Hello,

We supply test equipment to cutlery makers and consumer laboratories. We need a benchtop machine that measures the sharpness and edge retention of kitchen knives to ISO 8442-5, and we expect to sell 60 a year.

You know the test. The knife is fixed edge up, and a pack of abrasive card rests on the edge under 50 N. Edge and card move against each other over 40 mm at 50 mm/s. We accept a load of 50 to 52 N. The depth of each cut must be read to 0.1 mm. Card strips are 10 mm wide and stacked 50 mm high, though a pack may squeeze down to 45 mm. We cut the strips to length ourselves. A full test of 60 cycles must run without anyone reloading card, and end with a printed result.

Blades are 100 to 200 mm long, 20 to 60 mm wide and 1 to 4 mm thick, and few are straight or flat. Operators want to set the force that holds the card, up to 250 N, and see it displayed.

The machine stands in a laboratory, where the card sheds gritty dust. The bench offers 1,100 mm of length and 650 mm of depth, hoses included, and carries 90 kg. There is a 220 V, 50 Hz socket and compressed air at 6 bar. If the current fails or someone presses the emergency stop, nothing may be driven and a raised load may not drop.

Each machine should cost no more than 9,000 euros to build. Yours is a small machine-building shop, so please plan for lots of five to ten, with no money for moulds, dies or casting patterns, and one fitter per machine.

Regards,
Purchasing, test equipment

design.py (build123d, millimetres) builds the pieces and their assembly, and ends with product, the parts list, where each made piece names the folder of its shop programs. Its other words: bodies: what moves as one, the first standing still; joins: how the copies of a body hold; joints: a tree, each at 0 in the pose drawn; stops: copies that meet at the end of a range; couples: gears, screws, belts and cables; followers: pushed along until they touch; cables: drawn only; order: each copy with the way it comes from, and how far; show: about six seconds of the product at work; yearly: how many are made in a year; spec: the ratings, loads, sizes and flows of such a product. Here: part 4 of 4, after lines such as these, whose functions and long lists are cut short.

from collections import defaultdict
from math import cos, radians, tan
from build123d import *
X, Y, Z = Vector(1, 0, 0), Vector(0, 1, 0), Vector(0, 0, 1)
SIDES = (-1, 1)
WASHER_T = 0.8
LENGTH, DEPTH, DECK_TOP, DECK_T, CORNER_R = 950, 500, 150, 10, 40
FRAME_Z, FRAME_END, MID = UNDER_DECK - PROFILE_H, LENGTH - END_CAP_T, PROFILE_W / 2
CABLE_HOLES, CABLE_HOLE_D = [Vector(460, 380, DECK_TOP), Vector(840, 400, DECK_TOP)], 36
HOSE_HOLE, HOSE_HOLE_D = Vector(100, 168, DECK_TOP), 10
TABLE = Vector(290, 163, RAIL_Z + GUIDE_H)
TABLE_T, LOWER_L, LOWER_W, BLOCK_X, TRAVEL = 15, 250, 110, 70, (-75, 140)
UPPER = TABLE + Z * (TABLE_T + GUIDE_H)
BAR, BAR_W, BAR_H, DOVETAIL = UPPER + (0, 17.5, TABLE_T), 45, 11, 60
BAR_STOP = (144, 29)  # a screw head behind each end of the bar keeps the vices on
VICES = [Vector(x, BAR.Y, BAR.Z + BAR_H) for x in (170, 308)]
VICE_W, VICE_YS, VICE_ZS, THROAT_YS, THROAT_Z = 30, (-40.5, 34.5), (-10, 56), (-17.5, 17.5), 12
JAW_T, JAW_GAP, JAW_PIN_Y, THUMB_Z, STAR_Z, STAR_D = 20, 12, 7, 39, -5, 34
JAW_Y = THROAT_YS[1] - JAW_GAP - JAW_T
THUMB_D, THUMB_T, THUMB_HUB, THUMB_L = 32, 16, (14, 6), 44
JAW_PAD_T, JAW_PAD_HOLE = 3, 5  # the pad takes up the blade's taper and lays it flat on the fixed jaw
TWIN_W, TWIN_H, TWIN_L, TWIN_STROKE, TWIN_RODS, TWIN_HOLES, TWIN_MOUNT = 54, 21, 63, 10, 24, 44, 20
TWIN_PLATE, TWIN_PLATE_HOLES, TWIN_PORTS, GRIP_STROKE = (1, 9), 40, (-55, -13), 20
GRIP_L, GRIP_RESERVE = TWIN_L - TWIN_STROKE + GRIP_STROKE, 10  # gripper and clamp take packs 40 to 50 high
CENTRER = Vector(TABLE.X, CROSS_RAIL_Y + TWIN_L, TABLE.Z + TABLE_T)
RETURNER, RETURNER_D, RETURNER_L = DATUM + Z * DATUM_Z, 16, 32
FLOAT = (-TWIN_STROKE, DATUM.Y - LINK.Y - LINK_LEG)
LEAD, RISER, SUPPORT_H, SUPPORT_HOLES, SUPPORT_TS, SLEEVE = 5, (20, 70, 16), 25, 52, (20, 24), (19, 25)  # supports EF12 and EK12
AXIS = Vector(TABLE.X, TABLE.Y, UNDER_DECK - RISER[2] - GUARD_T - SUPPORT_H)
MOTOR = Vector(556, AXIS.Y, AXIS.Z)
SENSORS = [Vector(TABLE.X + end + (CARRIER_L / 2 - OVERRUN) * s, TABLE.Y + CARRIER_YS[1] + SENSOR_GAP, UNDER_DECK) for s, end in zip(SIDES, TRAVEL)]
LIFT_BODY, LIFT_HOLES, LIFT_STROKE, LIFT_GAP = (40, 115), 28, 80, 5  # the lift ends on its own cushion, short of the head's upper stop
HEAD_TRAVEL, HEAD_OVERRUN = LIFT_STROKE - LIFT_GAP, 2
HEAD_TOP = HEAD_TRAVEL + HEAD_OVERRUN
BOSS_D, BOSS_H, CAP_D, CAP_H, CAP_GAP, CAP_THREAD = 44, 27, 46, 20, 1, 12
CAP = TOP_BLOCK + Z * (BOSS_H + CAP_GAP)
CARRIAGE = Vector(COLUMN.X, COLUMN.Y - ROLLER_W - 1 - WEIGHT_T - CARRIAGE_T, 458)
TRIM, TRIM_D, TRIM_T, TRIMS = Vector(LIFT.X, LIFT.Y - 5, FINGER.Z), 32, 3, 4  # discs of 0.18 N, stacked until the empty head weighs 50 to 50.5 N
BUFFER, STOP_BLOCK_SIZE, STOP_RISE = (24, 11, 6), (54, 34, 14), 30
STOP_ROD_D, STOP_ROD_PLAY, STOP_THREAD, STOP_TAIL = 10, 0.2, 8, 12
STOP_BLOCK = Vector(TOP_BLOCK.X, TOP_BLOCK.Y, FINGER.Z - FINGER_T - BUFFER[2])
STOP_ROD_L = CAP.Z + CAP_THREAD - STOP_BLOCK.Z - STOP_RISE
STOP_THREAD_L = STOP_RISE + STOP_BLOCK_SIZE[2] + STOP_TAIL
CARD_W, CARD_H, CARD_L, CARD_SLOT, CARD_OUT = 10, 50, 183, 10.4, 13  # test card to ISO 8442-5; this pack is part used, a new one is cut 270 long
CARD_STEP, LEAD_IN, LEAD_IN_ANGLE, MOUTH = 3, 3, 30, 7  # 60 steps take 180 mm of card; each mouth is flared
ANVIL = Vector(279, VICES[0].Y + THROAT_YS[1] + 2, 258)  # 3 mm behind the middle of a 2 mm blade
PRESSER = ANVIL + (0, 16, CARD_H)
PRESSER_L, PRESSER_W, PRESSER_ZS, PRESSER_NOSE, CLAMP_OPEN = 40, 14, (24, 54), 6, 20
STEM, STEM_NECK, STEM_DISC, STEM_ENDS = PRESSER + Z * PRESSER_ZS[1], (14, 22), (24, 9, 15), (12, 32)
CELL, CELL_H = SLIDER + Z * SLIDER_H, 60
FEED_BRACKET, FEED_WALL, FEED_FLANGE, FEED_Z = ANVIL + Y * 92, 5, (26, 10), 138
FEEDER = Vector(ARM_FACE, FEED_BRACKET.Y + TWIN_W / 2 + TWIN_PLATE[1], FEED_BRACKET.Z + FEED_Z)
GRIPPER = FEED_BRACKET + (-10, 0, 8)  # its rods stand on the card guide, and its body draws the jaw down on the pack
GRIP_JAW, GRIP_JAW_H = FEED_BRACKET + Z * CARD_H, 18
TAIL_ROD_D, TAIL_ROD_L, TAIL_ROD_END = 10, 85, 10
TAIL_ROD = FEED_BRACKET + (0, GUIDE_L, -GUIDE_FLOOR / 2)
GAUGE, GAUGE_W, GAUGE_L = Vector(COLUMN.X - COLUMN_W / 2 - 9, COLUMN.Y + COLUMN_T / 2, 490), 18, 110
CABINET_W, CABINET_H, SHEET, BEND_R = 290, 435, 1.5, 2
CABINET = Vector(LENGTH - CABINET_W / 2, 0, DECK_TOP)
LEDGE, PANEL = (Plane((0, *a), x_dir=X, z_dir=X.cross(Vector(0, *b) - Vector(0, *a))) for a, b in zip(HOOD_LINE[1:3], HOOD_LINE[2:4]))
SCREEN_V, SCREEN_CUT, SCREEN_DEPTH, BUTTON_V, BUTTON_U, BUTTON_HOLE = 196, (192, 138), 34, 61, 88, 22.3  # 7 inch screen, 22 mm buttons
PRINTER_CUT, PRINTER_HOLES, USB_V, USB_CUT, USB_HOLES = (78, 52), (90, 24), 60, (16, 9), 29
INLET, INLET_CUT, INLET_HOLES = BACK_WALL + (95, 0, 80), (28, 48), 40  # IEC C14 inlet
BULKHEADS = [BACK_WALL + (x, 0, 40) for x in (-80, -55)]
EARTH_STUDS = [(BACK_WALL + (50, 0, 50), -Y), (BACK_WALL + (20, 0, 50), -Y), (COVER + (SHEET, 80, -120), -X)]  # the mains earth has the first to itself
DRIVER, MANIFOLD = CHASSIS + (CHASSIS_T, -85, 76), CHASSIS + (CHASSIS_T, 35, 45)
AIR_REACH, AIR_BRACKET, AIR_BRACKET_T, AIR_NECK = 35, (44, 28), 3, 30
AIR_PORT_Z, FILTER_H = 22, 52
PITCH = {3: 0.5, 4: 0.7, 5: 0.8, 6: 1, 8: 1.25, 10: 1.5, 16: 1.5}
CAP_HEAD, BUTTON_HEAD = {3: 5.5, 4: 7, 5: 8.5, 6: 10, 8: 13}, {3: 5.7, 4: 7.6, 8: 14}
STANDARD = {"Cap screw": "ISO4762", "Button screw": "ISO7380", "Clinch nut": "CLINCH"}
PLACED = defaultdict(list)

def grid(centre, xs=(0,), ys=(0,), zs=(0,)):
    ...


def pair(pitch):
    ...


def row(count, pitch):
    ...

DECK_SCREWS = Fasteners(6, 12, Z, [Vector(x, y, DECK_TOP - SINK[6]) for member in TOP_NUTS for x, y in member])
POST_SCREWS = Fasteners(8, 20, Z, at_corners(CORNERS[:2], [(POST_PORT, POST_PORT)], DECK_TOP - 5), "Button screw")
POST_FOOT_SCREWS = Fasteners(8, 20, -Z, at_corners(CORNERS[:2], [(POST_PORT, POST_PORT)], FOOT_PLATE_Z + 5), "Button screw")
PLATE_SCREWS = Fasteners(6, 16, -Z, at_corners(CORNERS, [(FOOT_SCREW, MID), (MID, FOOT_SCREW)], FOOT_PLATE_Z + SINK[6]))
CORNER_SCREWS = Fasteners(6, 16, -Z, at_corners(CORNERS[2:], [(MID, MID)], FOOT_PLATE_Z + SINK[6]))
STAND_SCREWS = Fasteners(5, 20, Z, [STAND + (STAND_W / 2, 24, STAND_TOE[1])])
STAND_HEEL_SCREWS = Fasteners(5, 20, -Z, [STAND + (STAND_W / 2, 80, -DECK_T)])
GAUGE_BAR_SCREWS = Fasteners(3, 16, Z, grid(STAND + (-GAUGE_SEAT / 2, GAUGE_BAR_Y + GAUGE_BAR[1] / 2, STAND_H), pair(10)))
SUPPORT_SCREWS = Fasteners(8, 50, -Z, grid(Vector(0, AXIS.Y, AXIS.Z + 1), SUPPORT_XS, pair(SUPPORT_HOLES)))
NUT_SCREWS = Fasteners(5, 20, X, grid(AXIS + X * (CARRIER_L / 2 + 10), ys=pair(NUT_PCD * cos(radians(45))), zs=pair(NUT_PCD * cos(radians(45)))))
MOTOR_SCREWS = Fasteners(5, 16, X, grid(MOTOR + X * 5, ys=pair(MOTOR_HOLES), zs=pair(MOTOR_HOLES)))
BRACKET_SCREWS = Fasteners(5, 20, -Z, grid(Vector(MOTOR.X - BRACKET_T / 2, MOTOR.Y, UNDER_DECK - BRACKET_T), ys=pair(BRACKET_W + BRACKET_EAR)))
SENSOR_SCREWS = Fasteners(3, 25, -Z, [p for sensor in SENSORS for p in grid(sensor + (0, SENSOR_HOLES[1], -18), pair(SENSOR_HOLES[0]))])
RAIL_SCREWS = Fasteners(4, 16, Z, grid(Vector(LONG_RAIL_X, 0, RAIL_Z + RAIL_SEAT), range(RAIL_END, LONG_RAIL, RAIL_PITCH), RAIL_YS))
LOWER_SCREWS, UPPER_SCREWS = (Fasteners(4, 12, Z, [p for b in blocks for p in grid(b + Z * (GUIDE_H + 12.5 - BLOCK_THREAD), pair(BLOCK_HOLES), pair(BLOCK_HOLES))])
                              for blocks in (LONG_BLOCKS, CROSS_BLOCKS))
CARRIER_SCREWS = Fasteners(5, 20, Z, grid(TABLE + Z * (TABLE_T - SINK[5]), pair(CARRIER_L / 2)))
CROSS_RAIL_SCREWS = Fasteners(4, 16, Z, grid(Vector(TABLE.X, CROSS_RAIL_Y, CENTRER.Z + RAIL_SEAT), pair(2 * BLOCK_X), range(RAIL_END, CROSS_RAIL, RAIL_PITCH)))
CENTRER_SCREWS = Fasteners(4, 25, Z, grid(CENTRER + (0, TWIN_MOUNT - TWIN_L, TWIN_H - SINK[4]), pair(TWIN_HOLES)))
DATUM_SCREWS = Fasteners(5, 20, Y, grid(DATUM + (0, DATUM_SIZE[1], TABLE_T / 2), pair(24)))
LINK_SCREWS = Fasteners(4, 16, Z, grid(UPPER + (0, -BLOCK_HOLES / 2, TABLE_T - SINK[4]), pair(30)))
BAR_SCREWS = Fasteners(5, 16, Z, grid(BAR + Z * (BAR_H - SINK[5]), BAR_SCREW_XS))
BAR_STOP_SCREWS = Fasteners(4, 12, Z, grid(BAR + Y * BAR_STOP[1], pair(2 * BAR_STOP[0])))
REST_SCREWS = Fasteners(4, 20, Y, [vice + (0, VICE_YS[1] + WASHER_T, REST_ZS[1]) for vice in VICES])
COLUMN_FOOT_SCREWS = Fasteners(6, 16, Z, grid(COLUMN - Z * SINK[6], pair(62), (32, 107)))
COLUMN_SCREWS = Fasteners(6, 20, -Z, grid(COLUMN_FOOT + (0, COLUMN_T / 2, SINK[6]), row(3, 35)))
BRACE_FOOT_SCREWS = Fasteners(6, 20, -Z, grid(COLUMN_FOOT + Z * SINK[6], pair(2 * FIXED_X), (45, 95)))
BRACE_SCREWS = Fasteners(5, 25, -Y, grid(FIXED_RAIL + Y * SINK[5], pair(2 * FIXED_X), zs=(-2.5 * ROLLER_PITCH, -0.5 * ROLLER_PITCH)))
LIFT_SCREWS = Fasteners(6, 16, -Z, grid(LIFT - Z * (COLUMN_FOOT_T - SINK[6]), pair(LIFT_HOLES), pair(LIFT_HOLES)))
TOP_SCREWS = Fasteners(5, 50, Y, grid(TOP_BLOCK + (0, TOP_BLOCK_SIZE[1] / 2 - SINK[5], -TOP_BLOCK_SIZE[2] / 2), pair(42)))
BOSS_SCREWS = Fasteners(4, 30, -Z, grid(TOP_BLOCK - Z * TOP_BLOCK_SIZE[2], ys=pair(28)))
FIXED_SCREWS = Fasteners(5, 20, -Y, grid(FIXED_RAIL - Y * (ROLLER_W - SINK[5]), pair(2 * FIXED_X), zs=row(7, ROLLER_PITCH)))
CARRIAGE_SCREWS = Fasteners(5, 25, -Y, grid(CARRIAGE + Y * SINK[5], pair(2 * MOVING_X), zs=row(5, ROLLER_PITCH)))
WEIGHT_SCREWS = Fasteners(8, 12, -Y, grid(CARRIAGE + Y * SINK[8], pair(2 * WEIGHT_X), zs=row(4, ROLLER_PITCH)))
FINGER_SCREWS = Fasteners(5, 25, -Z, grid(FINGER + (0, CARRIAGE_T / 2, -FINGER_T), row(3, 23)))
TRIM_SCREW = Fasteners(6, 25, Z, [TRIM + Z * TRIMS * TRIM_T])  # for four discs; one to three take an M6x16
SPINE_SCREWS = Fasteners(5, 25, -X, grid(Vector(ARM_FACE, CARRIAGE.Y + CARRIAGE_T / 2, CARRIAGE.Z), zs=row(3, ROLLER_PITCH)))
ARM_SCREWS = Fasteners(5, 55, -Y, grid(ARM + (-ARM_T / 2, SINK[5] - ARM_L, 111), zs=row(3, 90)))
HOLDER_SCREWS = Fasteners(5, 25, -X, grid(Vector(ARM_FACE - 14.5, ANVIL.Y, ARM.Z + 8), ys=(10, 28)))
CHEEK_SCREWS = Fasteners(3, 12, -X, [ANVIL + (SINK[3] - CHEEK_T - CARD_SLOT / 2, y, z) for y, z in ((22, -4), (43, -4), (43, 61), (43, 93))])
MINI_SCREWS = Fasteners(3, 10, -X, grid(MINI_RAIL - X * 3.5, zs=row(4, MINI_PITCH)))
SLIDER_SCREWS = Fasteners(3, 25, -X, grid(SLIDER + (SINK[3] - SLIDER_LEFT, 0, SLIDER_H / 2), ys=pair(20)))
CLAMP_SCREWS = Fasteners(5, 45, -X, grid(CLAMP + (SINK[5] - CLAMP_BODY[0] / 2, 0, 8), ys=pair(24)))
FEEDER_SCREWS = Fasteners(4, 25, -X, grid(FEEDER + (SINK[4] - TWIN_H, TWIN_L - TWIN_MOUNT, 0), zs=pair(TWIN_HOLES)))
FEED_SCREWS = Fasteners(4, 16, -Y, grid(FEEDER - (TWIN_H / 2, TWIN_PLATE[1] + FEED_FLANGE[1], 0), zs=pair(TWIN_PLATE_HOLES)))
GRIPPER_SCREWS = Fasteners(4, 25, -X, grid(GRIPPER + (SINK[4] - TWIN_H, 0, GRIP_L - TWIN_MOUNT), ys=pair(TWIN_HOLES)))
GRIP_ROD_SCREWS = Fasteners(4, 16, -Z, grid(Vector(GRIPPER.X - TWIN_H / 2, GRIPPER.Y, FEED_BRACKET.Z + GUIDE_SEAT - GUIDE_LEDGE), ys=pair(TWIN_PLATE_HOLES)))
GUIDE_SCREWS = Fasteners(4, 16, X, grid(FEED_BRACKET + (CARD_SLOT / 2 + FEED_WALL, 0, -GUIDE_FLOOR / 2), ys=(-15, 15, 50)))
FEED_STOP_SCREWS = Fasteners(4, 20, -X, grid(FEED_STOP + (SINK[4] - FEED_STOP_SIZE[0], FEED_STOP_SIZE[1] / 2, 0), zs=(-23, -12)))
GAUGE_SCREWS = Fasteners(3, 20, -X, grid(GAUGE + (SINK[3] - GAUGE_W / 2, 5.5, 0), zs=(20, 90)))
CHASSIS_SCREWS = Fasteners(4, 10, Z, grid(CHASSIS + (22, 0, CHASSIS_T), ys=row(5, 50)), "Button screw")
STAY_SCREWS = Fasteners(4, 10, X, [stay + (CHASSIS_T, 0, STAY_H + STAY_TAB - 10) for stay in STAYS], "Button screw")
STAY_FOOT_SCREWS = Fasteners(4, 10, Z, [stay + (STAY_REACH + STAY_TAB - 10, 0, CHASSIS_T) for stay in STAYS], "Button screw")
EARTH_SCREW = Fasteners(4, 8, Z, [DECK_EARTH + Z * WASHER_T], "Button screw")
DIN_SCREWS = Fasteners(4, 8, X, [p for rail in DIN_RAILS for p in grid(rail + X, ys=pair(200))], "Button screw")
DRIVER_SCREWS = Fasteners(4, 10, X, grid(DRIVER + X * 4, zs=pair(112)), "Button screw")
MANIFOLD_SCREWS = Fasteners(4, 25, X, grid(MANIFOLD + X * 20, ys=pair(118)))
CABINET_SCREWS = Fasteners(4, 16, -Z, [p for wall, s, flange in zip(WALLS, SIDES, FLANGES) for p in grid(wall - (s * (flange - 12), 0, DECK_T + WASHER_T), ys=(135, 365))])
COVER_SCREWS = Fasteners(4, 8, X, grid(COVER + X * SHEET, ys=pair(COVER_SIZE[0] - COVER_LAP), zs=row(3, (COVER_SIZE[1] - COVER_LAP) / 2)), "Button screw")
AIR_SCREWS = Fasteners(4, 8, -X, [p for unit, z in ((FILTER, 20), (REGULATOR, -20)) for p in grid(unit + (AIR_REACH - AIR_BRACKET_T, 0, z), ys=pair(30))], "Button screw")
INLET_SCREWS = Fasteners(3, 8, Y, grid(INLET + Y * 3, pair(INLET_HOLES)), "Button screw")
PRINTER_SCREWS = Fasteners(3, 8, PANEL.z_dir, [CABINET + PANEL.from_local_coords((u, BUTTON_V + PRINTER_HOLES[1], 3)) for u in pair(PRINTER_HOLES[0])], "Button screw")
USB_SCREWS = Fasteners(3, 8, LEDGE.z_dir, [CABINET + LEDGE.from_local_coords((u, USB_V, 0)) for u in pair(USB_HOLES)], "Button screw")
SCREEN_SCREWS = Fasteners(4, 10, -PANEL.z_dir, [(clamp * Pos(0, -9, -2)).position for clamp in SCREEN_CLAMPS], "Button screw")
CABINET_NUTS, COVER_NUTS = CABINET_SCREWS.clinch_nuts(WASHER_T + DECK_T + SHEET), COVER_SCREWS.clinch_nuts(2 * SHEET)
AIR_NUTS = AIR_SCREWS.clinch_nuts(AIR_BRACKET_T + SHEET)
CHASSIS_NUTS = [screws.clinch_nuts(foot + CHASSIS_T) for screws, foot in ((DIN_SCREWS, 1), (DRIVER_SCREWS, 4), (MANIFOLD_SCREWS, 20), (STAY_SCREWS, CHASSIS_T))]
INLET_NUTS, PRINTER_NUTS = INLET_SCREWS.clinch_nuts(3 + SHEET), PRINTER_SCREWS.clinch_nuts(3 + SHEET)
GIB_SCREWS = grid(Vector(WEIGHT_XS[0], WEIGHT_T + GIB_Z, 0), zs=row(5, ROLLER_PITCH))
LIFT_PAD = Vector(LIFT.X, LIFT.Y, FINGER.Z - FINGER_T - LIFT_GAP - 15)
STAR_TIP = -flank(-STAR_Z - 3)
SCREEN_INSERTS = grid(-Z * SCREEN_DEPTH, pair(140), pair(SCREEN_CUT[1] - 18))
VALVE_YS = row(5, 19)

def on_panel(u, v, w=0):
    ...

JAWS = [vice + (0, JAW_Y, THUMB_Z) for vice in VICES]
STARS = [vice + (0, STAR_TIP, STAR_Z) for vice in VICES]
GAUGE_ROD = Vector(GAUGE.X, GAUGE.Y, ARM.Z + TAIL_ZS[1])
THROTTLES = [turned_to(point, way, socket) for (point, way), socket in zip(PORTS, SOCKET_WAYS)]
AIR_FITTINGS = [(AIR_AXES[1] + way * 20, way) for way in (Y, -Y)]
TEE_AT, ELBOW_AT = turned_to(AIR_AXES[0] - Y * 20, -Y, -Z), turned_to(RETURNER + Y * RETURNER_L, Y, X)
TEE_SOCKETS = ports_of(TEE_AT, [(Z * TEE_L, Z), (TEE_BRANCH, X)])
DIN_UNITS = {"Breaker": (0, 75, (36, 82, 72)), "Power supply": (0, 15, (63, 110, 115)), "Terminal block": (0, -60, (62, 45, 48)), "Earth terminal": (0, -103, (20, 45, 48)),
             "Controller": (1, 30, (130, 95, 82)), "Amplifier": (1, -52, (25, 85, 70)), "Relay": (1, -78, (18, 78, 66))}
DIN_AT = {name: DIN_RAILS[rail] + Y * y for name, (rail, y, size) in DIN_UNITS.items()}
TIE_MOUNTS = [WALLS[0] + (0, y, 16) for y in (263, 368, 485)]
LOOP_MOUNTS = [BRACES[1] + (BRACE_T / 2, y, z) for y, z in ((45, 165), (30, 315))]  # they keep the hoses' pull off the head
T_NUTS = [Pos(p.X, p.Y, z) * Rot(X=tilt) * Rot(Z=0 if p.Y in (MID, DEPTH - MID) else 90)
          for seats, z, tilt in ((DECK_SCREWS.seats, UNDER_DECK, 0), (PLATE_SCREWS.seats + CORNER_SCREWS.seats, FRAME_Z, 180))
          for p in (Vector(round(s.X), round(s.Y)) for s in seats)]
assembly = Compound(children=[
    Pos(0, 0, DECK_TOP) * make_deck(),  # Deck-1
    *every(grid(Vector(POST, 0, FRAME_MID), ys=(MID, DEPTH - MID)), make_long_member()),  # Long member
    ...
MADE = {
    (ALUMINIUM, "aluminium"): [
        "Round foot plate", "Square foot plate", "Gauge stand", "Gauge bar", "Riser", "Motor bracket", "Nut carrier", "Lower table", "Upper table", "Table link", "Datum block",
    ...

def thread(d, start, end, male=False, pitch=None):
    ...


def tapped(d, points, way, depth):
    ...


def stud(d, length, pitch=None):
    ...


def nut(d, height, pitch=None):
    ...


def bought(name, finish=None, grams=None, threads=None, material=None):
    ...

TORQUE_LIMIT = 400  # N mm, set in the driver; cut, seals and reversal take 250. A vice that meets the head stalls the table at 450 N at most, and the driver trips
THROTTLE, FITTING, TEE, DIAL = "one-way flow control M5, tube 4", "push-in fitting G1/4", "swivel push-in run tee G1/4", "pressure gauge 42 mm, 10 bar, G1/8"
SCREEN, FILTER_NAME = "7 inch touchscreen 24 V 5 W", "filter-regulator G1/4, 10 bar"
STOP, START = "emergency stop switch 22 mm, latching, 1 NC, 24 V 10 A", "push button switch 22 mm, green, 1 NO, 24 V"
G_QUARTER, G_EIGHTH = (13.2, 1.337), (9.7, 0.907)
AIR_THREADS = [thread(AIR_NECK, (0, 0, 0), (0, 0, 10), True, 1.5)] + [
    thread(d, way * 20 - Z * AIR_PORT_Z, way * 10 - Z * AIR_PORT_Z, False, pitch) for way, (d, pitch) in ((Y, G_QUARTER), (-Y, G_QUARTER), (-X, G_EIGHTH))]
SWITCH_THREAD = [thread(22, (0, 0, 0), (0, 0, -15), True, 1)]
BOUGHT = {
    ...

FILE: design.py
    "Touchscreen": bought(SCREEN, "#b4b4b2 plastic", 500, tapped(4, SCREEN_INSERTS, Z, 10)), "Screen glass": bought(SCREEN, "#34353a plastic", 40), "Screen clamp": bought("panel clamp for the touchscreen", "zinc steel", 5),
    "Printer": bought("panel thermal printer 24 V 15 W", "#d8d8ce plastic", 150),
    "USB socket": bought("panel USB socket", "black plastic", 12, tapped(3, grid(-Z * SHEET, pair(USB_HOLES)), -Z, 8)),

    "Stop disc": bought("emergency stop legend disc 60", "#ecd820 plastic", 3),
    "Stop switch": bought(STOP, "chrome", 45, SWITCH_THREAD), "Stop button": bought(STOP, "#b81c28 plastic", 12),
    "Start switch": bought(START, "chrome", 40, SWITCH_THREAD), "Start button": bought(START, "#0c8060 plastic", 3),
    "Switch nut": bought("panel nut M22 x 1", "black plastic", 3, nut(22, 6, 1)),
    "Mains inlet": bought("IEC C14 mains inlet with switch and slow fuse, 250 V 2 A", "black plastic", 35),
    "Earth stud": bought("STUD M4x12"), "Earth nut": bought("ISO4032 M4"), "Earth washer": bought("toothed lock washer M4", "zinc steel"),
    "Cabinet washer": bought("ISO7089 M4"),
    "Bulkhead union": bought("bulkhead push-in union M14, tube 6", "nickel", 18, stud(14, 16, 1)),
    "Bulkhead nut": bought("panel nut M14 x 1", "nickel", 4, nut(14, 4, 1)),
    "DIN rail": bought("top-hat rail 35 x 7.5", "zinc steel", 75),
    "Breaker": bought("circuit breaker 2-pole 230 V 6 A, curve C, rail clip", "white plastic", 200),
    "Power supply": bought("enclosed power supply 230 V to 24 V 150 W, rail clip", "aluminium", 700),
    "Terminal block": bought("fused terminal block 24 V, rail clip", "grey plastic", 90),
    "Earth terminal": bought("earth terminal block that bonds its rail, rail clip", "#8fb820 plastic", 40),
    "Controller": bought("programmable controller 24 V 8 W, rail clip", "light grey plastic", 450),
    "Amplifier": bought("load-cell amplifier 24 V 1 W, rail clip", "#1c7a45 plastic", 80),
    "Relay": bought("safety relay 24 V 6 A with reset, rail clip", "#ecd820 plastic", 110),
    "Motor driver": bought("closed-loop stepper driver 24 V 50 W with torque limit and stall trip", "black paint", 280),

    "Valve manifold": bought("valve terminal with five 5/3 exhaust-centre solenoid valves 24 V 3 W, two supplies, silencers, pilot check valve and meter-in throttle", "aluminium", 850),

    "Filter regulator": bought(FILTER_NAME, "black plastic", 220, AIR_THREADS + [thread(30, -Z * FILTER_H, Z * (8 - FILTER_H), False, 1)]),
    "Filter bowl": bought("filter bowl with drain, M30 x 1", "clear", 35, stud(30, -6, 1)),
    "Regulator": bought("pressure regulator G1/4, 10 bar in, 0.3 to 4 bar out", "black plastic", 190, AIR_THREADS),  # 320 N at most on the load cell
    "Regulator nut": bought("panel nut M30 x 1.5", "black plastic", 4, nut(AIR_NECK, 6, 1.5)),
    "Pressure gauge": bought(DIAL, "chrome", 50, stud(G_EIGHTH[0], 8, G_EIGHTH[1])), "Gauge dial": bought(DIAL, "#8c9cac plastic", 3),
    "Air inlet": bought("air coupling G1/4 with sleeve shut-off", "chrome", 70, stud(G_QUARTER[0], 8, G_QUARTER[1])),
    "Air fitting": bought(FITTING, "nickel", 14, stud(G_QUARTER[0], 8, G_QUARTER[1])), "Fitting collet": bought(FITTING, "#1450c8 plastic", 1),
    "Air tee": bought(TEE, "black plastic", 20, stud(G_QUARTER[0], 8, G_QUARTER[1])), "Tee collet": bought(TEE, "#1450c8 plastic", 1),
    **{name: bought("self-adhesive tie mount with cable tie", "white plastic", 2, material="PA6") for name in ("Tie mount", "Loop mount")},
    **{name: bought(f"{STANDARD[name.rpartition(' ')[0]]} {name.rpartition(' ')[2]}", "blackened steel" if name.startswith("Cap") else None) for name in PLACED},
    "Cap screw M5x25": bought("ISO4762 M5x25", "zinc steel"),
}


def copies(name, *numbers):
    return [f"{name}-{n}" for n in numbers or (1,)]


def one_each(*names):
    return [f"{name}-1" for name in names]


def fitted(*sets):
    return [copy for fasteners in sets for copy in fasteners.copies]


def ball_block(n):
    return copies("Ball block", n) + copies("Block end", 2 * n - 1, 2 * n) + copies("Block wiper", 2 * n - 1, 2 * n)


def throttles(*numbers):
    return copies("Throttle", *numbers) + copies("Throttle collet", *numbers)


def put(what, way=None, travel=None):
    what = one_each(what) if isinstance(what, str) and what[0] != "@" else [what] if isinstance(what, str) else what
    return {"put": what, "from": way, "travel": travel} if way is not None else {"put": what}


def drive(fasteners, travel=None):
    return put(fasteners.copies, fasteners.way, travel or fasteners.length + 16)


def from_inside(what):
    return {"put": what, "path": [-PANEL.z_dir * 60, Y * 180, X * CABINET_W]}


def group(name, *steps):
    return {"group": name, "steps": list(steps)}


def slide(name, on, at, axis, ends, **more):
    return {"name": name, "type": "slide", "on": on, "moves": name, "at": at, "axis": axis, "range": ends, **more}


def screw_joint(name, on, at, axis, d, ends, **more):
    return {**slide(name, on, at, axis, [round(end / PITCH[d] * 360) for end in ends], **more), "type": "screw", "pitch": PITCH[d]}


def run(d, finish, *stations):
    """A tube or cable through (body, point, point, ...) stations."""
    path = [(body, Vector(p)) for body, *points in stations for p in points]
    ways = [(path[min(i + 1, len(path) - 1)][1] - path[max(i - 1, 0)][1]).normalized() for i in range(len(path))]
    return {"d": d, "finish": finish, "through": [[body, point, way] for (body, point), way in zip(path, ways)]}


def terminal(unit, y, side=-1):
    """A screw terminal on the top (1) or the underside of a rail-mounted unit."""
    return DIN_AT[unit] + (25, y, side * DIN_UNITS[unit][2][1] / 2), Z * side


def behind_panel(u, v, depth):
    return on_panel(u, v, -depth).position, -PANEL.z_dir


def lead(start, end, finish, d=2):
    """A wire between two (point, way) terminals, led through the free middle of the cabinet."""
    a, b = (point + way * 20 for point, way in (start, end))
    return run(d, finish, ("frame", start[0], a, Vector(WIRING_X, a.Y, a.Z), Vector(WIRING_X + 10, b.Y, b.Z), b, end[0]))


def leads(start, end, finishes=("red plastic", "black plastic")):
    ends = [(point, way, X if abs(way.X) < 0.5 else Y) for point, way in (start, end)]
    return [lead(*[(point + across * 3 * s, way) for point, way, across in ends], finish) for s, finish in zip(SIDES, finishes)]


def to_underside(start, lane):
    """From a terminal or port in the cabinet down through the deck."""
    (point, way), hole = start, CABLE_HOLES[1] + lane
    return [point, point + way * 12, Vector(WIRING_X, point.Y, point.Z) + way * 12, hole + Z * 25, hole - Z * 15, hole + (-50, 0, -50)]


def to_column(start, lane):
    hole = CABLE_HOLES[0] + lane
    return to_underside(start, lane) + [hole + (50, 0, -50), hole - Z * 15, hole + Z * 30]


def over_column(start, out, back):
    """On through the loop, so far outside and behind its middle."""
    spread = [(Vector(p.X, 0, p.Z) - (372, 0, 640)).normalized() * out + Y * back for p in LOOP]
    return to_column(start, Vector(out, back)) + [p + shift for p, shift in zip(LOOP, spread)]


def valve_port(n):
    return MANIFOLD + (47, VALVE_YS[n // 2], 16 * (n % 2) - 15), X


def into_throttle(n, lead_in=25):
    return [(THROTTLES[n - 1] * Pos(reach, 0, 8)).position for reach in (18 + lead_in, 18)]


def along_wall(n):
    shift = Z * 3 * SIDES[n]
    return [mount - X * 10 + shift for mount in TIE_MOUNTS] + [Vector(600, 520, 150) + shift, Vector(630, 560, 150) + shift, BULKHEADS[n] + Y * 45, BULKHEADS[n] + Y * 12]


def cable_tie(i):
    across = Plane(LOOP[i], z_dir=LOOP[i + 1] - LOOP[i - 1]).location
    return run(2, "white plastic", ("frame", *[(across * Rot(Z=angle) * Pos(9.5)).position for angle in range(0, 361, 60)]))


LOOP = [Vector(p) for p in (*(mount + X * 13 for mount in LOOP_MOUNTS), (478, 322, 562), (499, 320, 636), (487, 320, 702), (446, 320, 746), (372, 305, 760),
                            (294, 292, 736), (249, 290, 672), (240, 290, 622))]  # the hoses' slack loop over the column
WIRING_X, HOSE, CLEAR, MAINS, EARTH = 830, "#b9b9b2 plastic", "#d8dad6 plastic", ("brown plastic", "blue plastic"), "#8fb820 plastic"
TEE_RUN, TEE_DOWN = (point + way * 9 for point, way in TEE_SOCKETS)
REGULATOR_IN, REGULATOR_OUT = (point + way * 19 for point, way in AIR_FITTINGS)
STUD_ENDS = [(point + way * (SHEET + WASHER_T), way) for point, way in EARTH_STUDS]  # a ring lug lies under each nut
CABLES = [
    # Air: the tee feeds the valves at 6 bar, and those of clamp and gripper through the regulator: 1.6 bar clamps with 130 N, 2.5 bar with 200 N.
    # Without current each valve vents its cylinder, so nothing is driven: the check valve holds the lift where it is, presser and grip jaw stay on the pack.
    # The lift's air is also throttled on its way in, so that the vented cylinder can't throw the head.
    run(6, CLEAR, ("frame", TEE_RUN, REGULATOR_IN)),
    run(6, CLEAR, ("frame", TEE_DOWN, TEE_DOWN - Z * 20, (634, 330, 325), (646, 272, 240), (650, 250, 185), *along_wall(0))),
    run(6, CLEAR, ("frame", REGULATOR_OUT, (628, 205, 410), (636, 208, 320), (646, 228, 220), (650, 243, 180), *along_wall(1))),
    *[run(6, CLEAR, ("frame", p - Y * 16, p - Y * 22, MANIFOLD + (10, 71, z), MANIFOLD + (10, 65, z))) for p, z in zip(BULKHEADS, (-15, 15))],
    run(4, CLEAR, ("frame", *to_underside(valve_port(0), X * 8), (400, 250, 75), (140, 225, 90), HOSE_HOLE - Z * 25, HOSE_HOLE + Z * 5,
                   (94, 128, 171), (96, 55, 165), (135, 5, 165), (195, 10, 168), (245, 62, 185)), ("stroke", *into_throttle(1, 15))),
    run(4, CLEAR, ("frame", *to_column(valve_port(1), Vector(8, -8)), (458, 320, 158), (440, 272, 154), (340, 268, 154), (265, 295, 154), (225, 275, 168)),
        ("stroke", (248, 242, 196), *into_throttle(10, 20))),
    run(4, CLEAR, ("frame", *to_column(valve_port(0), Vector(12, 0)), (470, 320, 158), (500, 275, 156), (480, 250, 175)),
        ("stroke", *[(ELBOW_AT * Pos(reach, 0, 8)).position for reach in (70, 16)])),  # the return cylinder shares the centring cylinder's valve
    *[run(4, HOSE, ("frame", *to_column(valve_port(n), Vector(-9, 5 * n - 12)), (452, 420, 230), (410, 420, 235 + 85 * (n - 2)), *into_throttle(n))) for n in (2, 3)],
    *[run(4, HOSE, ("frame", *over_column(valve_port(n), -6.4, back)[:-1]), ("head", *into_throttle(n, 14))) for n, back in ((4, -2), (5, 2))],
    *[run(4, HOSE, ("frame", *over_column(valve_port(n), out, back)), ("head", (240 + out, 300 + back, 555), (250 + out, 310 + back, 485)), (body, *into_throttle(n, 14)))
      for n, out, back, body in ((6, 6.4, 1, "head"), (7, 2.2, 1, "head"), (8, -2, 1, "grip"), (9, 0, 5, "grip"))],
    # Mains: inlet, breaker, supply, earth
    *leads((INLET + (0, -28, -10), -Y), terminal("Breaker", 0, 1), MAINS), *leads(terminal("Breaker", 0), terminal("Power supply", 15), MAINS),
    lead((INLET + (0, -28, -18), -Y), STUD_ENDS[0], EARTH),
    *[lead(terminal("Earth terminal", y, side), end, EARTH) for y, side, end in (
        (-5, 1, STUD_ENDS[1]), (5, 1, terminal("Power supply", -15)), (-5, -1, STUD_ENDS[2]), (5, -1, (EARTH_SCREW.seats[0], Z)))],
    # 24 V; the emergency stop drops the relay that feeds the motor driver and the valves
    *leads(terminal("Power supply", 0, 1), terminal("Terminal block", 0, 1)),
    *[wire for y, load in zip(row(5, 12), (behind_panel(60, SCREEN_V - 40, SCREEN_DEPTH), behind_panel(0, BUTTON_V, 45), terminal("Controller", 50, 1), terminal("Amplifier", 0, 1), terminal("Relay", 0, 1)))
      for wire in leads(terminal("Terminal block", y), load)],
    *leads(terminal("Relay", 5), behind_panel(-BUTTON_U, BUTTON_V, 44)), *leads(terminal("Relay", -5), (DRIVER + (76, 0, 35), X)),
    *leads(terminal("Controller", -50, 1), behind_panel(BUTTON_U, BUTTON_V, 45)), *leads(terminal("Relay", 0), (MANIFOLD + (35, -38, 70), Z)),
    # Many-core cables: motor, signals, sensors
    *[lead(a, b, "grey plastic", 5) for a, b in (
        (terminal("Controller", -55), (DRIVER + (76, 0, 15), X)), (terminal("Controller", 20, 1), behind_panel(20, SCREEN_V - 40, SCREEN_DEPTH)), (terminal("Controller", -40), terminal("Amplifier", 6)),
        (terminal("Controller", 55), (MANIFOLD + (35, 0, 70), Z)), (terminal("Controller", -60, 1), terminal("Relay", 6, 1)),
        (behind_panel(-20, SCREEN_V - 40, SCREEN_DEPTH), behind_panel(20, BUTTON_V, 45)), (behind_panel(-40, SCREEN_V - 40, SCREEN_DEPTH), (CABINET + LEDGE.from_local_coords((0, USB_V, -25)), -LEDGE.z_dir)))],
    run(6, "black rubber", ("frame", *to_underside((DRIVER + (76, 0, -30), X), -Y * 10), (700, 220, 100), MOTOR + X * 100, MOTOR + X * 76)),
    *[run(4, "grey plastic", ("frame", *to_underside(terminal("Controller", 12 * n), Vector(5 * n - 5, 10)), sensor + (30, 100, -25), sensor + (0, 36, -9))) for n, sensor in enumerate(SENSORS)],
    run(4, "grey plastic", ("frame", *to_column(terminal("Controller", -20), Y * 11), (452, 385, 480), (410, 375, 680), (360, 360, 705), (322, 315, 670), GAUGE + Z * GAUGE_L)),
    run(6, "black rubber", ("frame", *over_column(terminal("Amplifier", -6), 1, -5)[:-1]), ("head", (200, 235, 625), (183, 215, 560), (203, 198, 495)),
        ("clamp", CELL + (-32, -42, 36), CELL + (-6, -40, 22), CELL + (0, -28, 24))),

    run(2.5, "grey plastic", ("frame", *over_column(terminal("Controller", 35), 4, 5)), ("head", (244, 305, 555), (254, 315, 485), (240, 310, 400)),
        ("grip", GRIPPER + (-TWIN_H, 4, GRIP_L + 10), GRIPPER + (1 - TWIN_H, 4, GRIP_L))),  # the reed switch sees the jaw close on no card
    *[cable_tie(i) for i in range(2, len(LOOP) - 1)],
]

PLANNED = {
    "Thumb screw": [thread(8, Z * 2, Z * (THUMB_L - 3), True)], "Vice body": [thread(8, (0, VICE_YS[0], THUMB_Z), (0, THROAT_YS[0], THUMB_Z))],
    "Stem": stud(8, STEM_ENDS[0]), "Presser": [thread(8, Z * PRESSER_ZS[1], Z * (PRESSER_ZS[1] - STEM_ENDS[0]))],
    "Tail rod": stud(6, TAIL_ROD_END), "Card guide": tapped(6, [TAIL_ROD - FEED_BRACKET], -Y, TAIL_ROD_END),
    "Stop rod": stud(STOP_THREAD, STOP_THREAD_L) + [thread(10, Z * STOP_ROD_L, Z * (STOP_ROD_L - CAP_THREAD), True)],
    "Stop block": nut(STOP_THREAD, -STOP_BLOCK_SIZE[2]), "Cap": nut(10, CAP_THREAD),
}
HANDS = ("left", "right")
RAISED, WITHDRAWN = {"lift": LIFT_STROKE, "head": HEAD_TRAVEL}, {"centring": -TWIN_STROKE, "return": FLOAT[1]}
JAW_RANGE = (THROAT_YS[0] - JAW_Y, JAW_GAP - JAW_PAD_T)
VICE_GAP = VICES[1].X - VICES[0].X - STAR_D
VICE_RANGES = [[-VICE_GAP, BAR_STOP[0] - (CAP_HEAD[4] + VICE_W) / 2 - s * (vice.X - BAR.X)] for s, vice in zip(SIDES, VICES)]  # from where the knobs meet to the stop screw
TURNS = 360 / LEAD
GIBS, TRIM_WEIGHTS = copies("Gib screw", *range(1, len(GIB_SCREWS) + 1)), copies("Trim weight", *range(1, TRIMS + 1))
T_NUT_ROWS = defaultdict(list)
for i, place in enumerate(T_NUTS):
    p = place.position
    T_NUT_ROWS[("y", round(p.Y)) if round(p.Y) in (MID, DEPTH - MID) else ("x", round(p.X))].append(f"T-nut-{i + 1}")
MEMBERS = {"Long member-1": ("y", MID), "Long member-2": ("y", DEPTH - MID), "Left member-1": ("x", MID), "Right member-1": ("x", FRAME_END - MID)}

product = {
    "name": "Knife sharpness tester",
    "yearly": 60,
    "pieces": {**{name: {"folder": name.lower().replace(" ", "_"), "material": material, "finish": finish, "threads": PLANNED.get(name, [])}
                  for (material, finish), names in MADE.items() for name in names}, **BOUGHT},
    "bodies": {
        "frame": ["Deck-1"],
        "motor": one_each("Motor shaft", "Coupling", "Ball screw", "Inner rings", "Bearing nut", "Nut set screw") + copies("Coupling set screw", 1, 2),
        "stroke": one_each("Lower table", "Nut carrier", "Ball nut", "Centring cylinder", "Elbow", "Datum block", "Return cylinder", "Return nut") + copies("Cross rail", 1, 2) + throttles(1, 10)
        + [copy for n in (1, 2, 3, 4) for copy in ball_block(n)] + fitted(NUT_SCREWS, LOWER_SCREWS, CARRIER_SCREWS, CROSS_RAIL_SCREWS, CENTRER_SCREWS, DATUM_SCREWS),
        "centring": ["Twin rod-1"], "return": ["Return rod-1"],
        "float": one_each("Upper table", "Table link", "Datum screw", "Datum nut", "Dovetail bar") + ball_block(5) + ball_block(6) + fitted(LINK_SCREWS, UPPER_SCREWS, BAR_SCREWS, BAR_STOP_SCREWS),
        **{f"{hand} {body}": [f"{piece}-{n}" for piece in pieces] for n, hand in enumerate(HANDS, 1)
           for body, pieces in (("vice", ["Vice body", "Rest washer", "Cap screw M4x20"]), ("lock", ["Star knob"]), ("screw", ["Thumb screw"]), ("jaw", ["Vice jaw", "Jaw set screw", "Jaw pad", "Guide pin"]))},
        "lift": one_each("Lift rod", "Lift pad"),
        "height": one_each("Cap", "Stop rod", "Cap set screw", "Stop nut") + copies("Set collar", 1, 2) + copies("Collar set screw", 1, 2) + copies("Buffer", 2),
        "depth stop": one_each("Stop block", "Buffer"), "probe": ["Depth gauge rod-1"],
        "head": one_each("Carriage", "Lift finger", "Spine", "Arm", "Card holder", "Cheek", "Mini rail", "Clamp cylinder", "Feed cylinder", "Weight bar", "Gib bar", "Feed stop", "Step screw", "Step nut")
        + copies("Moving rail", 1, 2) + GIBS + TRIM_WEIGHTS + throttles(4, 5, 6, 7)
        + fitted(CARRIAGE_SCREWS, WEIGHT_SCREWS, FINGER_SCREWS, SPINE_SCREWS, ARM_SCREWS, HOLDER_SCREWS, CHEEK_SCREWS, MINI_SCREWS, CLAMP_SCREWS, FEEDER_SCREWS, FEED_STOP_SCREWS, TRIM_SCREW),
        "clamp": one_each("Presser", "Stem", "Slider", "Mini block", "Load cell", "Rod nut", "Clamp rod") + copies("Mini wiper", 1, 2) + fitted(SLIDER_SCREWS),
        "feed": one_each("Feed bracket", "Card guide", "Tail rod", "Grip rod") + copies("Twin rod", 2) + fitted(FEED_SCREWS, GUIDE_SCREWS, GRIP_ROD_SCREWS),
        "grip": one_each("Grip jaw", "Grip cylinder", "Port extension") + throttles(8, 9) + fitted(GRIPPER_SCREWS),
        "card": ["Card pack-1"], "start": ["Start button-1"], "emergency stop": ["Stop button-1"],
    },
    "joins": [
        *[[a, b, "weld"] for a, b in (("Left wall-1", "Hood-1"), ("Right wall-1", "Hood-1"), ("Back wall-1", "Hood-1"), ("Back wall-1", "Left wall-1"), ("Back wall-1", "Right wall-1"))],  # TIG, ground flush
        # Nuts and studs are self-clinched: the sheet flows into their undercuts
        *[[copy, wall, "press"] for wall, nuts in (("Left wall-1", CABINET_NUTS.copies[:2] + AIR_NUTS.copies), ("Right wall-1", CABINET_NUTS.copies[2:] + COVER_NUTS.copies),
                                                   ("Back wall-1", INLET_NUTS.copies + copies("Earth stud", 1, 2)), ("Hood-1", PRINTER_NUTS.copies),
                                                   ("Cover-1", copies("Earth stud", 3)), ("Chassis-1", fitted(*CHASSIS_NUTS))) for copy in nuts],
        *[[f"End cap-{n}", f"Long member-{n}", "press"] for n in (1, 2)],
        *[[copy, "Deck-1", "snap"] for copy in copies("Grommet", 1, 2) + one_each("Hose grommet")],
        ["Buffer-1", "Stop block-1", "glue"], ["Buffer-2", "Set collar-2", "glue"], *[[f"Loop mount-{n}", "Brace-2", "glue"] for n in (1, 2)],
        *[[f"{name}-1", f"DIN rail-{rail + 1}", "clamp"] for name, (rail, y, size) in DIN_UNITS.items()],  # each snaps on from the front with a sprung clip
        *[join for n in (1, 2) for join in ([f"Jaw pad-{n}", f"Vice jaw-{n}", "glue"], [f"Guide pin-{n}", f"Vice jaw-{n}", "press"])],
        *[[f"Tie mount-{n}", "Left wall-1", "glue"] for n in (1, 2, 3)],
        *[[f"Block end-{n}", f"Ball block-{(n + 1) // 2}", "press"] for n in range(1, 13)], *[[f"Block wiper-{n}", f"Block end-{n}", "press"] for n in range(1, 13)],
        *[[f"Mini wiper-{n}", "Mini block-1", "press"] for n in (1, 2)], *[[f"Gauge dial-{n}", f"Pressure gauge-{n}", "press"] for n in (1, 2)],
        *[[f"Throttle collet-{n}", f"Throttle-{n}", "press"] for n in range(1, 11)], *[[f"Fitting collet-{n}", f"Air fitting-{n}", "press"] for n in (1, 2)],
        *[[f"Tee collet-{n}", "Air tee-1", "press"] for n in (1, 2)], ["Screen glass-1", "Touchscreen-1", "glue"],
    ],
    "joints": [
        {**slide("motor", "frame", AXIS, -X, [end * TURNS for end in TRAVEL], after=RAISED), "type": "hinge"},
        slide("stroke", "frame", TABLE, X, TRAVEL),
        slide("centring", "stroke", CENTRER, Y, [-TWIN_STROKE, 0]),
        slide("return", "stroke", RETURNER, Y, [0, FLOAT[1]]),
        slide("float", "stroke", UPPER, Y, FLOAT, after=WITHDRAWN),
        *[joint for n, (hand, vice, jaw, star, ends) in enumerate(zip(HANDS, VICES, JAWS, STARS, VICE_RANGES), 1) for joint in (
            slide(f"{hand} vice", "float", vice, X * SIDES[n - 1], ends, after={f"{hand} lock": 720, **RAISED}, holds_by=[f"Star knob-{n}", "Dovetail bar-1"]),
            screw_joint(f"{hand} lock", f"{hand} vice", star, -Y, 6, (0, STAR_TIP - VICE_YS[0]), comes_out=True),
            screw_joint(f"{hand} screw", f"{hand} vice", jaw, Y, 8, JAW_RANGE),
            slide(f"{hand} jaw", f"{hand} vice", jaw, Y, JAW_RANGE))],
        slide("lift", "frame", LIFT_PAD, Z, [0, LIFT_STROKE]),
        slide("head", "frame", CARRIAGE, Z, [0, HEAD_TOP]),
        slide("probe", "frame", GAUGE_ROD, Z, [0, HEAD_TOP]),
        {**slide("height", "frame", CAP, -Z, [0, STOP_RISE / PITCH[STOP_THREAD] * 360], after=RAISED, holds_by=["Brake screw-1", "Stop rod-1"]), "type": "hinge"},
        slide("depth stop", "frame", STOP_BLOCK, Z, [0, STOP_RISE]),
        slide("clamp", "head", PRESSER, Z, [0, CLAMP_OPEN], holds_by="load"),  # air holds it
        slide("feed", "head", FEEDER, -Y, [0, CARD_STEP]),
        slide("grip", "feed", GRIP_JAW, Z, [0, GRIP_STROKE - GRIP_RESERVE], holds_by="load"),
        slide("card", "head", ANVIL, -Y, [0, CARD_L - CARD_OUT], after={"clamp": 3, "grip": 3}, holds_by=["Presser-1", "Card pack-1"], comes_out=True),
        slide("start", "frame", on_panel(BUTTON_U, BUTTON_V).position, -PANEL.z_dir, [0, 3]),
        slide("emergency stop", "frame", on_panel(-BUTTON_U, BUTTON_V).position, -PANEL.z_dir, [0, 4]),  # it latches, and is twisted to let go
    ],
    "stops": [
        *[{"joint": "stroke", "at": end, "between": ["Nut carrier-1", stop]} for end, stop in zip(TRAVEL, ("Free support-1", "Deck-1"))],
        *[{"joint": "head", "at": end, "between": ["Lift finger-1", stop]} for end, stop in ((0, "Buffer-1"), (HEAD_TOP, "Buffer-2"))],
        {"joint": "feed", "at": CARD_STEP, "between": ["Feed bracket-1", "Step screw-1"]},
        *[{"joint": "depth stop", "at": end, "between": ["Stop block-1", stop]} for end, stop in ((0, "Stop nut-1"), (STOP_RISE, "Stop rod-1"))],
        *[{"joint": f"{hand} vice", "at": ends[1], "between": [f"Vice body-{n}", BAR_STOP_SCREWS.copies[n - 1]]} for n, (hand, ends) in enumerate(zip(HANDS, VICE_RANGES), 1)],
        {"joint": "float", "at": FLOAT[0], "between": ["Datum screw-1", "Twin rod-1"]}, {"joint": "float", "at": FLOAT[1], "between": ["Table link-1", "Datum block-1"]},
        {"joint": "clamp", "at": 0, "between": ["Presser-1", "Card pack-1"]}, {"joint": "grip", "at": 0, "between": ["Grip jaw-1", "Card pack-1"]},
    ],
    "couples": [{"follows": "stroke", "drive": "motor", "ratio": LEAD / 360, "between": ["Ball nut-1", "Ball screw-1"]},
                {"follows": "depth stop", "drive": "height", "ratio": PITCH[STOP_THREAD] / 360, "between": ["Stop block-1", "Stop rod-1"]}],
    "followers": [{"joint": "head", "between": ["Lift finger-1", "Lift pad-1"], "toward": -1}, {"joint": "probe", "between": ["Depth gauge rod-1", "Spine-1"], "toward": -1},
                  # No spring returns a jaw: its set screw in the thumb screw's groove draws it back
                  *[{"joint": f"{hand} jaw", "between": [f"Vice jaw-{n}", f"Thumb screw-{n}"], "toward": -1} for n, hand in enumerate(HANDS, 1)]],
    "cables": CABLES,
    "order": [
        *[group(member, put([member]), put(T_NUT_ROWS[key], X if key[0] == "y" else Y, LENGTH if key[0] == "y" else DEPTH)) for member, key in MEMBERS.items()],
        put("Deck"), put(copies("Corner post", 1, 2), -Z, 30), drive(POST_SCREWS),
        *[put("@" + member, -Z, 100) for member in MEMBERS], drive(DECK_SCREWS), put(copies("End cap", 1, 2), X, 20),
        *[step for n, plate in enumerate(copies("Round foot plate", 1, 2) + copies("Square foot plate", 1, 2), 1) for step in (
            group(f"foot {n}", put(copies("Foot", n)), put(copies("Foot nut", n), Z, 40), put([plate], Z, 30)), put(f"@foot {n}", -Z, 40))],
        drive(POST_FOOT_SCREWS), drive(PLATE_SCREWS), drive(CORNER_SCREWS), put(copies("Grommet", 1, 2) + one_each("Hose grommet"), Z, 20),
        put("Gauge stand", Z, 20), drive(STAND_SCREWS), drive(STAND_HEEL_SCREWS), put("Gauge bar", Z, 20), drive(GAUGE_BAR_SCREWS),
        group("stroke drive", put(one_each("Ball screw", "Ball nut")), put("Nut carrier", -X, 260), drive(NUT_SCREWS), put("Free support", -X, 30), put(one_each("Fixed support", "Inner rings"), X, 60),
              put("Bearing nut", X, 35), put("Nut set screw", -Z, 20), put("Coupling", X, 20), put("Screw guard", -Y, 80)),
        put(copies("Riser", 1, 2), -Z, 20), put("@stroke drive", -Z, 120), drive(SUPPORT_SCREWS),
        group("motor", put("Motor bracket"), put(one_each("Motor", "Motor shaft"), X, 30), drive(MOTOR_SCREWS)),

        {"put": ["@motor"], "path": [[42, 0, 0], [0, 0, -100]]}, drive(BRACKET_SCREWS), put(copies("Coupling set screw", 1, 2), -Z, 60),
        put(copies("Limit sensor", 1, 2), -Z, 90), drive(SENSOR_SCREWS),
        put(copies("Long rail", 1, 2), Z, 20), drive(RAIL_SCREWS), *[put(ball_block(n), -X, 400) for n in (3, 4, 1, 2)],
        put("Lower table", Z, 20), drive(LOWER_SCREWS), drive(CARRIER_SCREWS),

        put(copies("Cross rail", 1, 2), Z, 20), drive(CROSS_RAIL_SCREWS), *[put(ball_block(n), -Y, 90) for n in (5, 6)],
        group("centring cylinder", put(one_each("Centring cylinder", "Twin rod")), put(throttles(1), -X, 10), put(throttles(10), -X, 10)),
        put("@centring cylinder", Z, 40), drive(CENTRER_SCREWS),
        group("upper table", put("Upper table"), put("Table link", -Z, 20), drive(LINK_SCREWS), put("Datum screw", Y, 30), put("Datum nut", Y, 20)),
        put("@upper table", Z, 40), drive(UPPER_SCREWS),
        put("Datum block", Y, 50), drive(DATUM_SCREWS), put(one_each("Return cylinder", "Return rod"), Y, 40), put("Return nut", Y, 30), put("Elbow", Y, 10),
        put("Dovetail bar", Z, 20), drive(BAR_SCREWS),
        *[step for n, hand in enumerate(HANDS, 1) for step in (
            group(f"{hand} jaw", put(copies("Vice jaw", n)), put(copies("Jaw pad", n), Y, 10)),
            group(f"{hand} vice", put(copies("Vice body", n)), put(f"@{hand} jaw", Z, 50), put(copies("Guide pin", n), -Y, 50), put(copies("Thumb screw", n), -Y, 50),
                  put(copies("Jaw set screw", n), -X, 20), put(copies("Rest washer", n), Y, 10), put([REST_SCREWS.copies[n - 1]], Y, 30)),
            put(f"@{hand} vice", X * SIDES[n - 1], 160), put(copies("Star knob", n), -Y, 40))],
        drive(BAR_STOP_SCREWS),
        group("head",
              put("Arm"), put("Mini rail", -X, 20), drive(MINI_SCREWS), put(one_each("Mini block") + copies("Mini wiper", 1, 2), -Z, 100),
              put("Card holder", -X, 40), drive(HOLDER_SCREWS),
              group("presser", put("Presser"), put("Stem", Z, 20), put("Slider", Z, 40), put("Load cell", Z, 20)),
              put("@presser", -X, 50), drive(SLIDER_SCREWS), put("Cheek", -X, 20), drive(CHEEK_SCREWS),
              group("clamp cylinder", put(one_each("Clamp cylinder", "Clamp rod")), put("Rod nut", -Z, 20), put(throttles(4), Y, 10), put(throttles(5), Y, 10)),
              put("@clamp cylinder", Z, 90), drive(CLAMP_SCREWS)),
        group("feeder",
              put("Feed bracket"), put("Card guide", -X, 20), drive(GUIDE_SCREWS), put("Tail rod", Y, 20),
              group("gripper", put(one_each("Grip cylinder", "Grip rod")), put("Grip jaw", X, 20), drive(GRIPPER_SCREWS), put("Port extension", Z, 10), put(throttles(8), Z, 10), put(throttles(9), Y, 10)),
              put("@gripper", -X, 40), drive(GRIP_ROD_SCREWS),
              put(one_each("Feed cylinder") + copies("Twin rod", 2), Y, 20), drive(FEED_SCREWS), put(throttles(6), -X, 10), put(throttles(7), -X, 10)),
        group("column",
              put("Column"), put(copies("Brace", 1, 2), Y, 20), drive(BRACE_SCREWS), put("Column foot", -Z, 20), drive(COLUMN_SCREWS), drive(BRACE_FOOT_SCREWS),
              put(copies("Fixed rail", 1) + copies("Moving rail", 1), -Y, 20), put(copies("Fixed rail", 2) + copies("Moving rail", 2), -Y, 20), drive(FIXED_SCREWS),
              group("gib bar", put("Gib bar"), put(GIBS, -X, 10)),
              group("carriage", put("Carriage"), put("Weight bar", Y, 20), put("@gib bar", Y, 20), drive(WEIGHT_SCREWS)),
              put("@carriage", -Y, 30), drive(CARRIAGE_SCREWS), put("Lift finger", -Y, 140), drive(FINGER_SCREWS),
              *[put([disc], Z, 20) for disc in TRIM_WEIGHTS], drive(TRIM_SCREW),
              group("stop rod", put("Stop rod"), put("Cap", Z, 20), put("Cap set screw", Y, 25), put("Thrust washer", -Z, 470)),
              group("height adjuster", put("Top block"), put("Boss", Z, 20), drive(BOSS_SCREWS), put("@stop rod", Z, 470),
                    put("Set collar", -Z, 410), put("Collar set screw", X, 30), put("Brake screw", Y, 25),
                    put(copies("Set collar", 2), -Z, 150), put(copies("Collar set screw", 2), X, 30), put(copies("Buffer", 2), -Z, 140)),
              group("stop block", put("Stop block"), put("Buffer", Z, 10)),
              put("@height adjuster", Z, 440), drive(TOP_SCREWS), *[{"put": [what], "path": [-Z * 45, Y * 120]} for what in ("@stop block", "Stop nut-1")], put(copies("Loop mount", 1, 2), X, 10),
              group("lift cylinder", put(one_each("Lift cylinder", "Lift rod")), put("Lift pad", Z, 20), put(throttles(2), Y, 10), put(throttles(3), Y, 10)),
              put("@lift cylinder", Y, 120), drive(LIFT_SCREWS),
              group("feed stop", put("Feed stop"), put("Step screw", -Y, 35), put("Step nut", -Y, 15)),
              put("Spine", -X, 20), drive(SPINE_SCREWS), put("@feed stop", -X, 20), drive(FEED_STOP_SCREWS),
              put(one_each("Depth gauge", "Depth gauge rod"), Z, 320), drive(GAUGE_SCREWS)),
        put("@column", Z, 150), drive(COLUMN_FOOT_SCREWS),
        put("@feeder", -X, 200), drive(FEEDER_SCREWS), put("@head", Z, 450), drive(ARM_SCREWS),
        put("Card pack", Y, 300),  # it goes in with clamp and gripper open
        put(copies("Earth washer", 4), Z, 10), drive(EARTH_SCREW),
        group("chassis", put("Chassis"), put(fitted(*CHASSIS_NUTS), -X, 5)), put("@chassis", Z, 20), drive(CHASSIS_SCREWS),
        put(copies("DIN rail", 1, 2), X, 20), drive(DIN_SCREWS), put(one_each(*DIN_UNITS), Y, 250),
        put(one_each("Motor driver", "Valve manifold"), X, 20), drive(DRIVER_SCREWS), drive(MANIFOLD_SCREWS),
        put(copies("Chassis stay", 1, 2), X, 20), drive(STAY_SCREWS), drive(STAY_FOOT_SCREWS),
        group("cabinet",
              group("left wall", put("Left wall"), put(CABINET_NUTS.copies[:2], Z, 5), put(AIR_NUTS.copies, X, 5)),
              group("right wall", put("Right wall"), put(CABINET_NUTS.copies[2:], Z, 5), put(COVER_NUTS.copies, -X, 5)),
              group("back wall", put("Back wall"), put(INLET_NUTS.copies, -Y, 5), put(copies("Earth stud", 1, 2), Y, 15)),
              put("Hood"), put(PRINTER_NUTS.copies, -PANEL.z_dir, 5), put("@left wall", -X, 40), put("@right wall", X, 80), put("@back wall", Y, 20),
              put(one_each("Touchscreen", "Screen glass"), PANEL.z_dir, 45), from_inside(copies("Screen clamp", 1, 2, 3, 4)), from_inside(SCREEN_SCREWS.copies),
              put("Printer", PANEL.z_dir, 55), drive(PRINTER_SCREWS), put("USB socket", -LEDGE.z_dir, 10), drive(USB_SCREWS),
              put("Stop disc", PANEL.z_dir, 5), put(one_each("Stop switch", "Stop button"), PANEL.z_dir, 55), put(one_each("Start switch", "Start button"), PANEL.z_dir, 55),
              from_inside(copies("Switch nut", 1, 2)), put("Mains inlet", Y, 35), drive(INLET_SCREWS),
              put(copies("Earth washer", 1, 2), -Y, 15), put(copies("Earth nut", 1, 2), -Y, 15),
              put(copies("Bulkhead union", 1, 2), Y, 20), put(copies("Bulkhead nut", 1, 2), -Y, 20)),
        put("@cabinet", Z, 450), put(copies("Cabinet washer", 1, 2, 3, 4), -Z, 100), drive(CABINET_SCREWS, 100),
        group("cover", put("Cover"), put(copies("Earth stud", 3), X, 15), put(copies("Earth washer", 3), -X, 15), put(copies("Earth nut", 3), -X, 15)),
        put("@cover", X, 20), drive(COVER_SCREWS),
        put(copies("Air bracket", 1, 2), -X, 10), drive(AIR_SCREWS),
        put("Filter regulator", -Z, 50), put("Filter bowl", -Z, 15), put("Regulator", Z, 50), put(copies("Regulator nut", 1), Z, 50), put(copies("Regulator nut", 2), -Z, 50),
        *[put(copies("Pressure gauge", n) + copies("Gauge dial", n), -X, 15) for n in (1, 2)], put("Air inlet", Y, 15),
        put(one_each("Air tee") + copies("Tee collet", 1, 2), -Y, 15),
        *[put(copies("Air fitting", n) + copies("Fitting collet", n), way, 15) for n, (point, way) in enumerate(AIR_FITTINGS, 1)],
        put(copies("Tie mount", 1, 2, 3), -X, 10),
    ],
    "show": [
        {"move": {"start": 3}, "seconds": 0.2},
        {"move": {"start": 0, "lift": LIFT_STROKE}, "seconds": 0.8},
        {"move": {"motor": 15 * TURNS, "clamp": CLAMP_OPEN}, "seconds": 0.5},
        {"move": {"feed": CARD_STEP, "card": CARD_STEP}, "seconds": 0.3},
        {"move": {"clamp": 0}, "seconds": 0.3}, {"move": {"grip": GRIP_STROKE - GRIP_RESERVE}, "seconds": 0.2}, {"move": {"feed": 0}, "seconds": 0.2},
        {"move": {"grip": 0, "lift": 55}, "seconds": 0.4}, {"move": WITHDRAWN, "seconds": 0.2},
        *[{"move": {"motor": x * TURNS, "float": y, "lift": z}, "seconds": 0.8, "steady": True} for x, y, z in ((55, 1, 36), (15, -1, 22), (55, 1, 12), (15, -1, 6))],
    ],
    "spec": {"size": [LENGTH, None, None], "grams": 72000, "volts": 220, "watts": 200,
             "work": [{"drive": "motor", "by": "motor", "out": "stroke", "travel": TRAVEL[1] - TRAVEL[0], "newtons": 150, "rated": TORQUE_LIMIT}]},  # from hard stop to hard stop
}
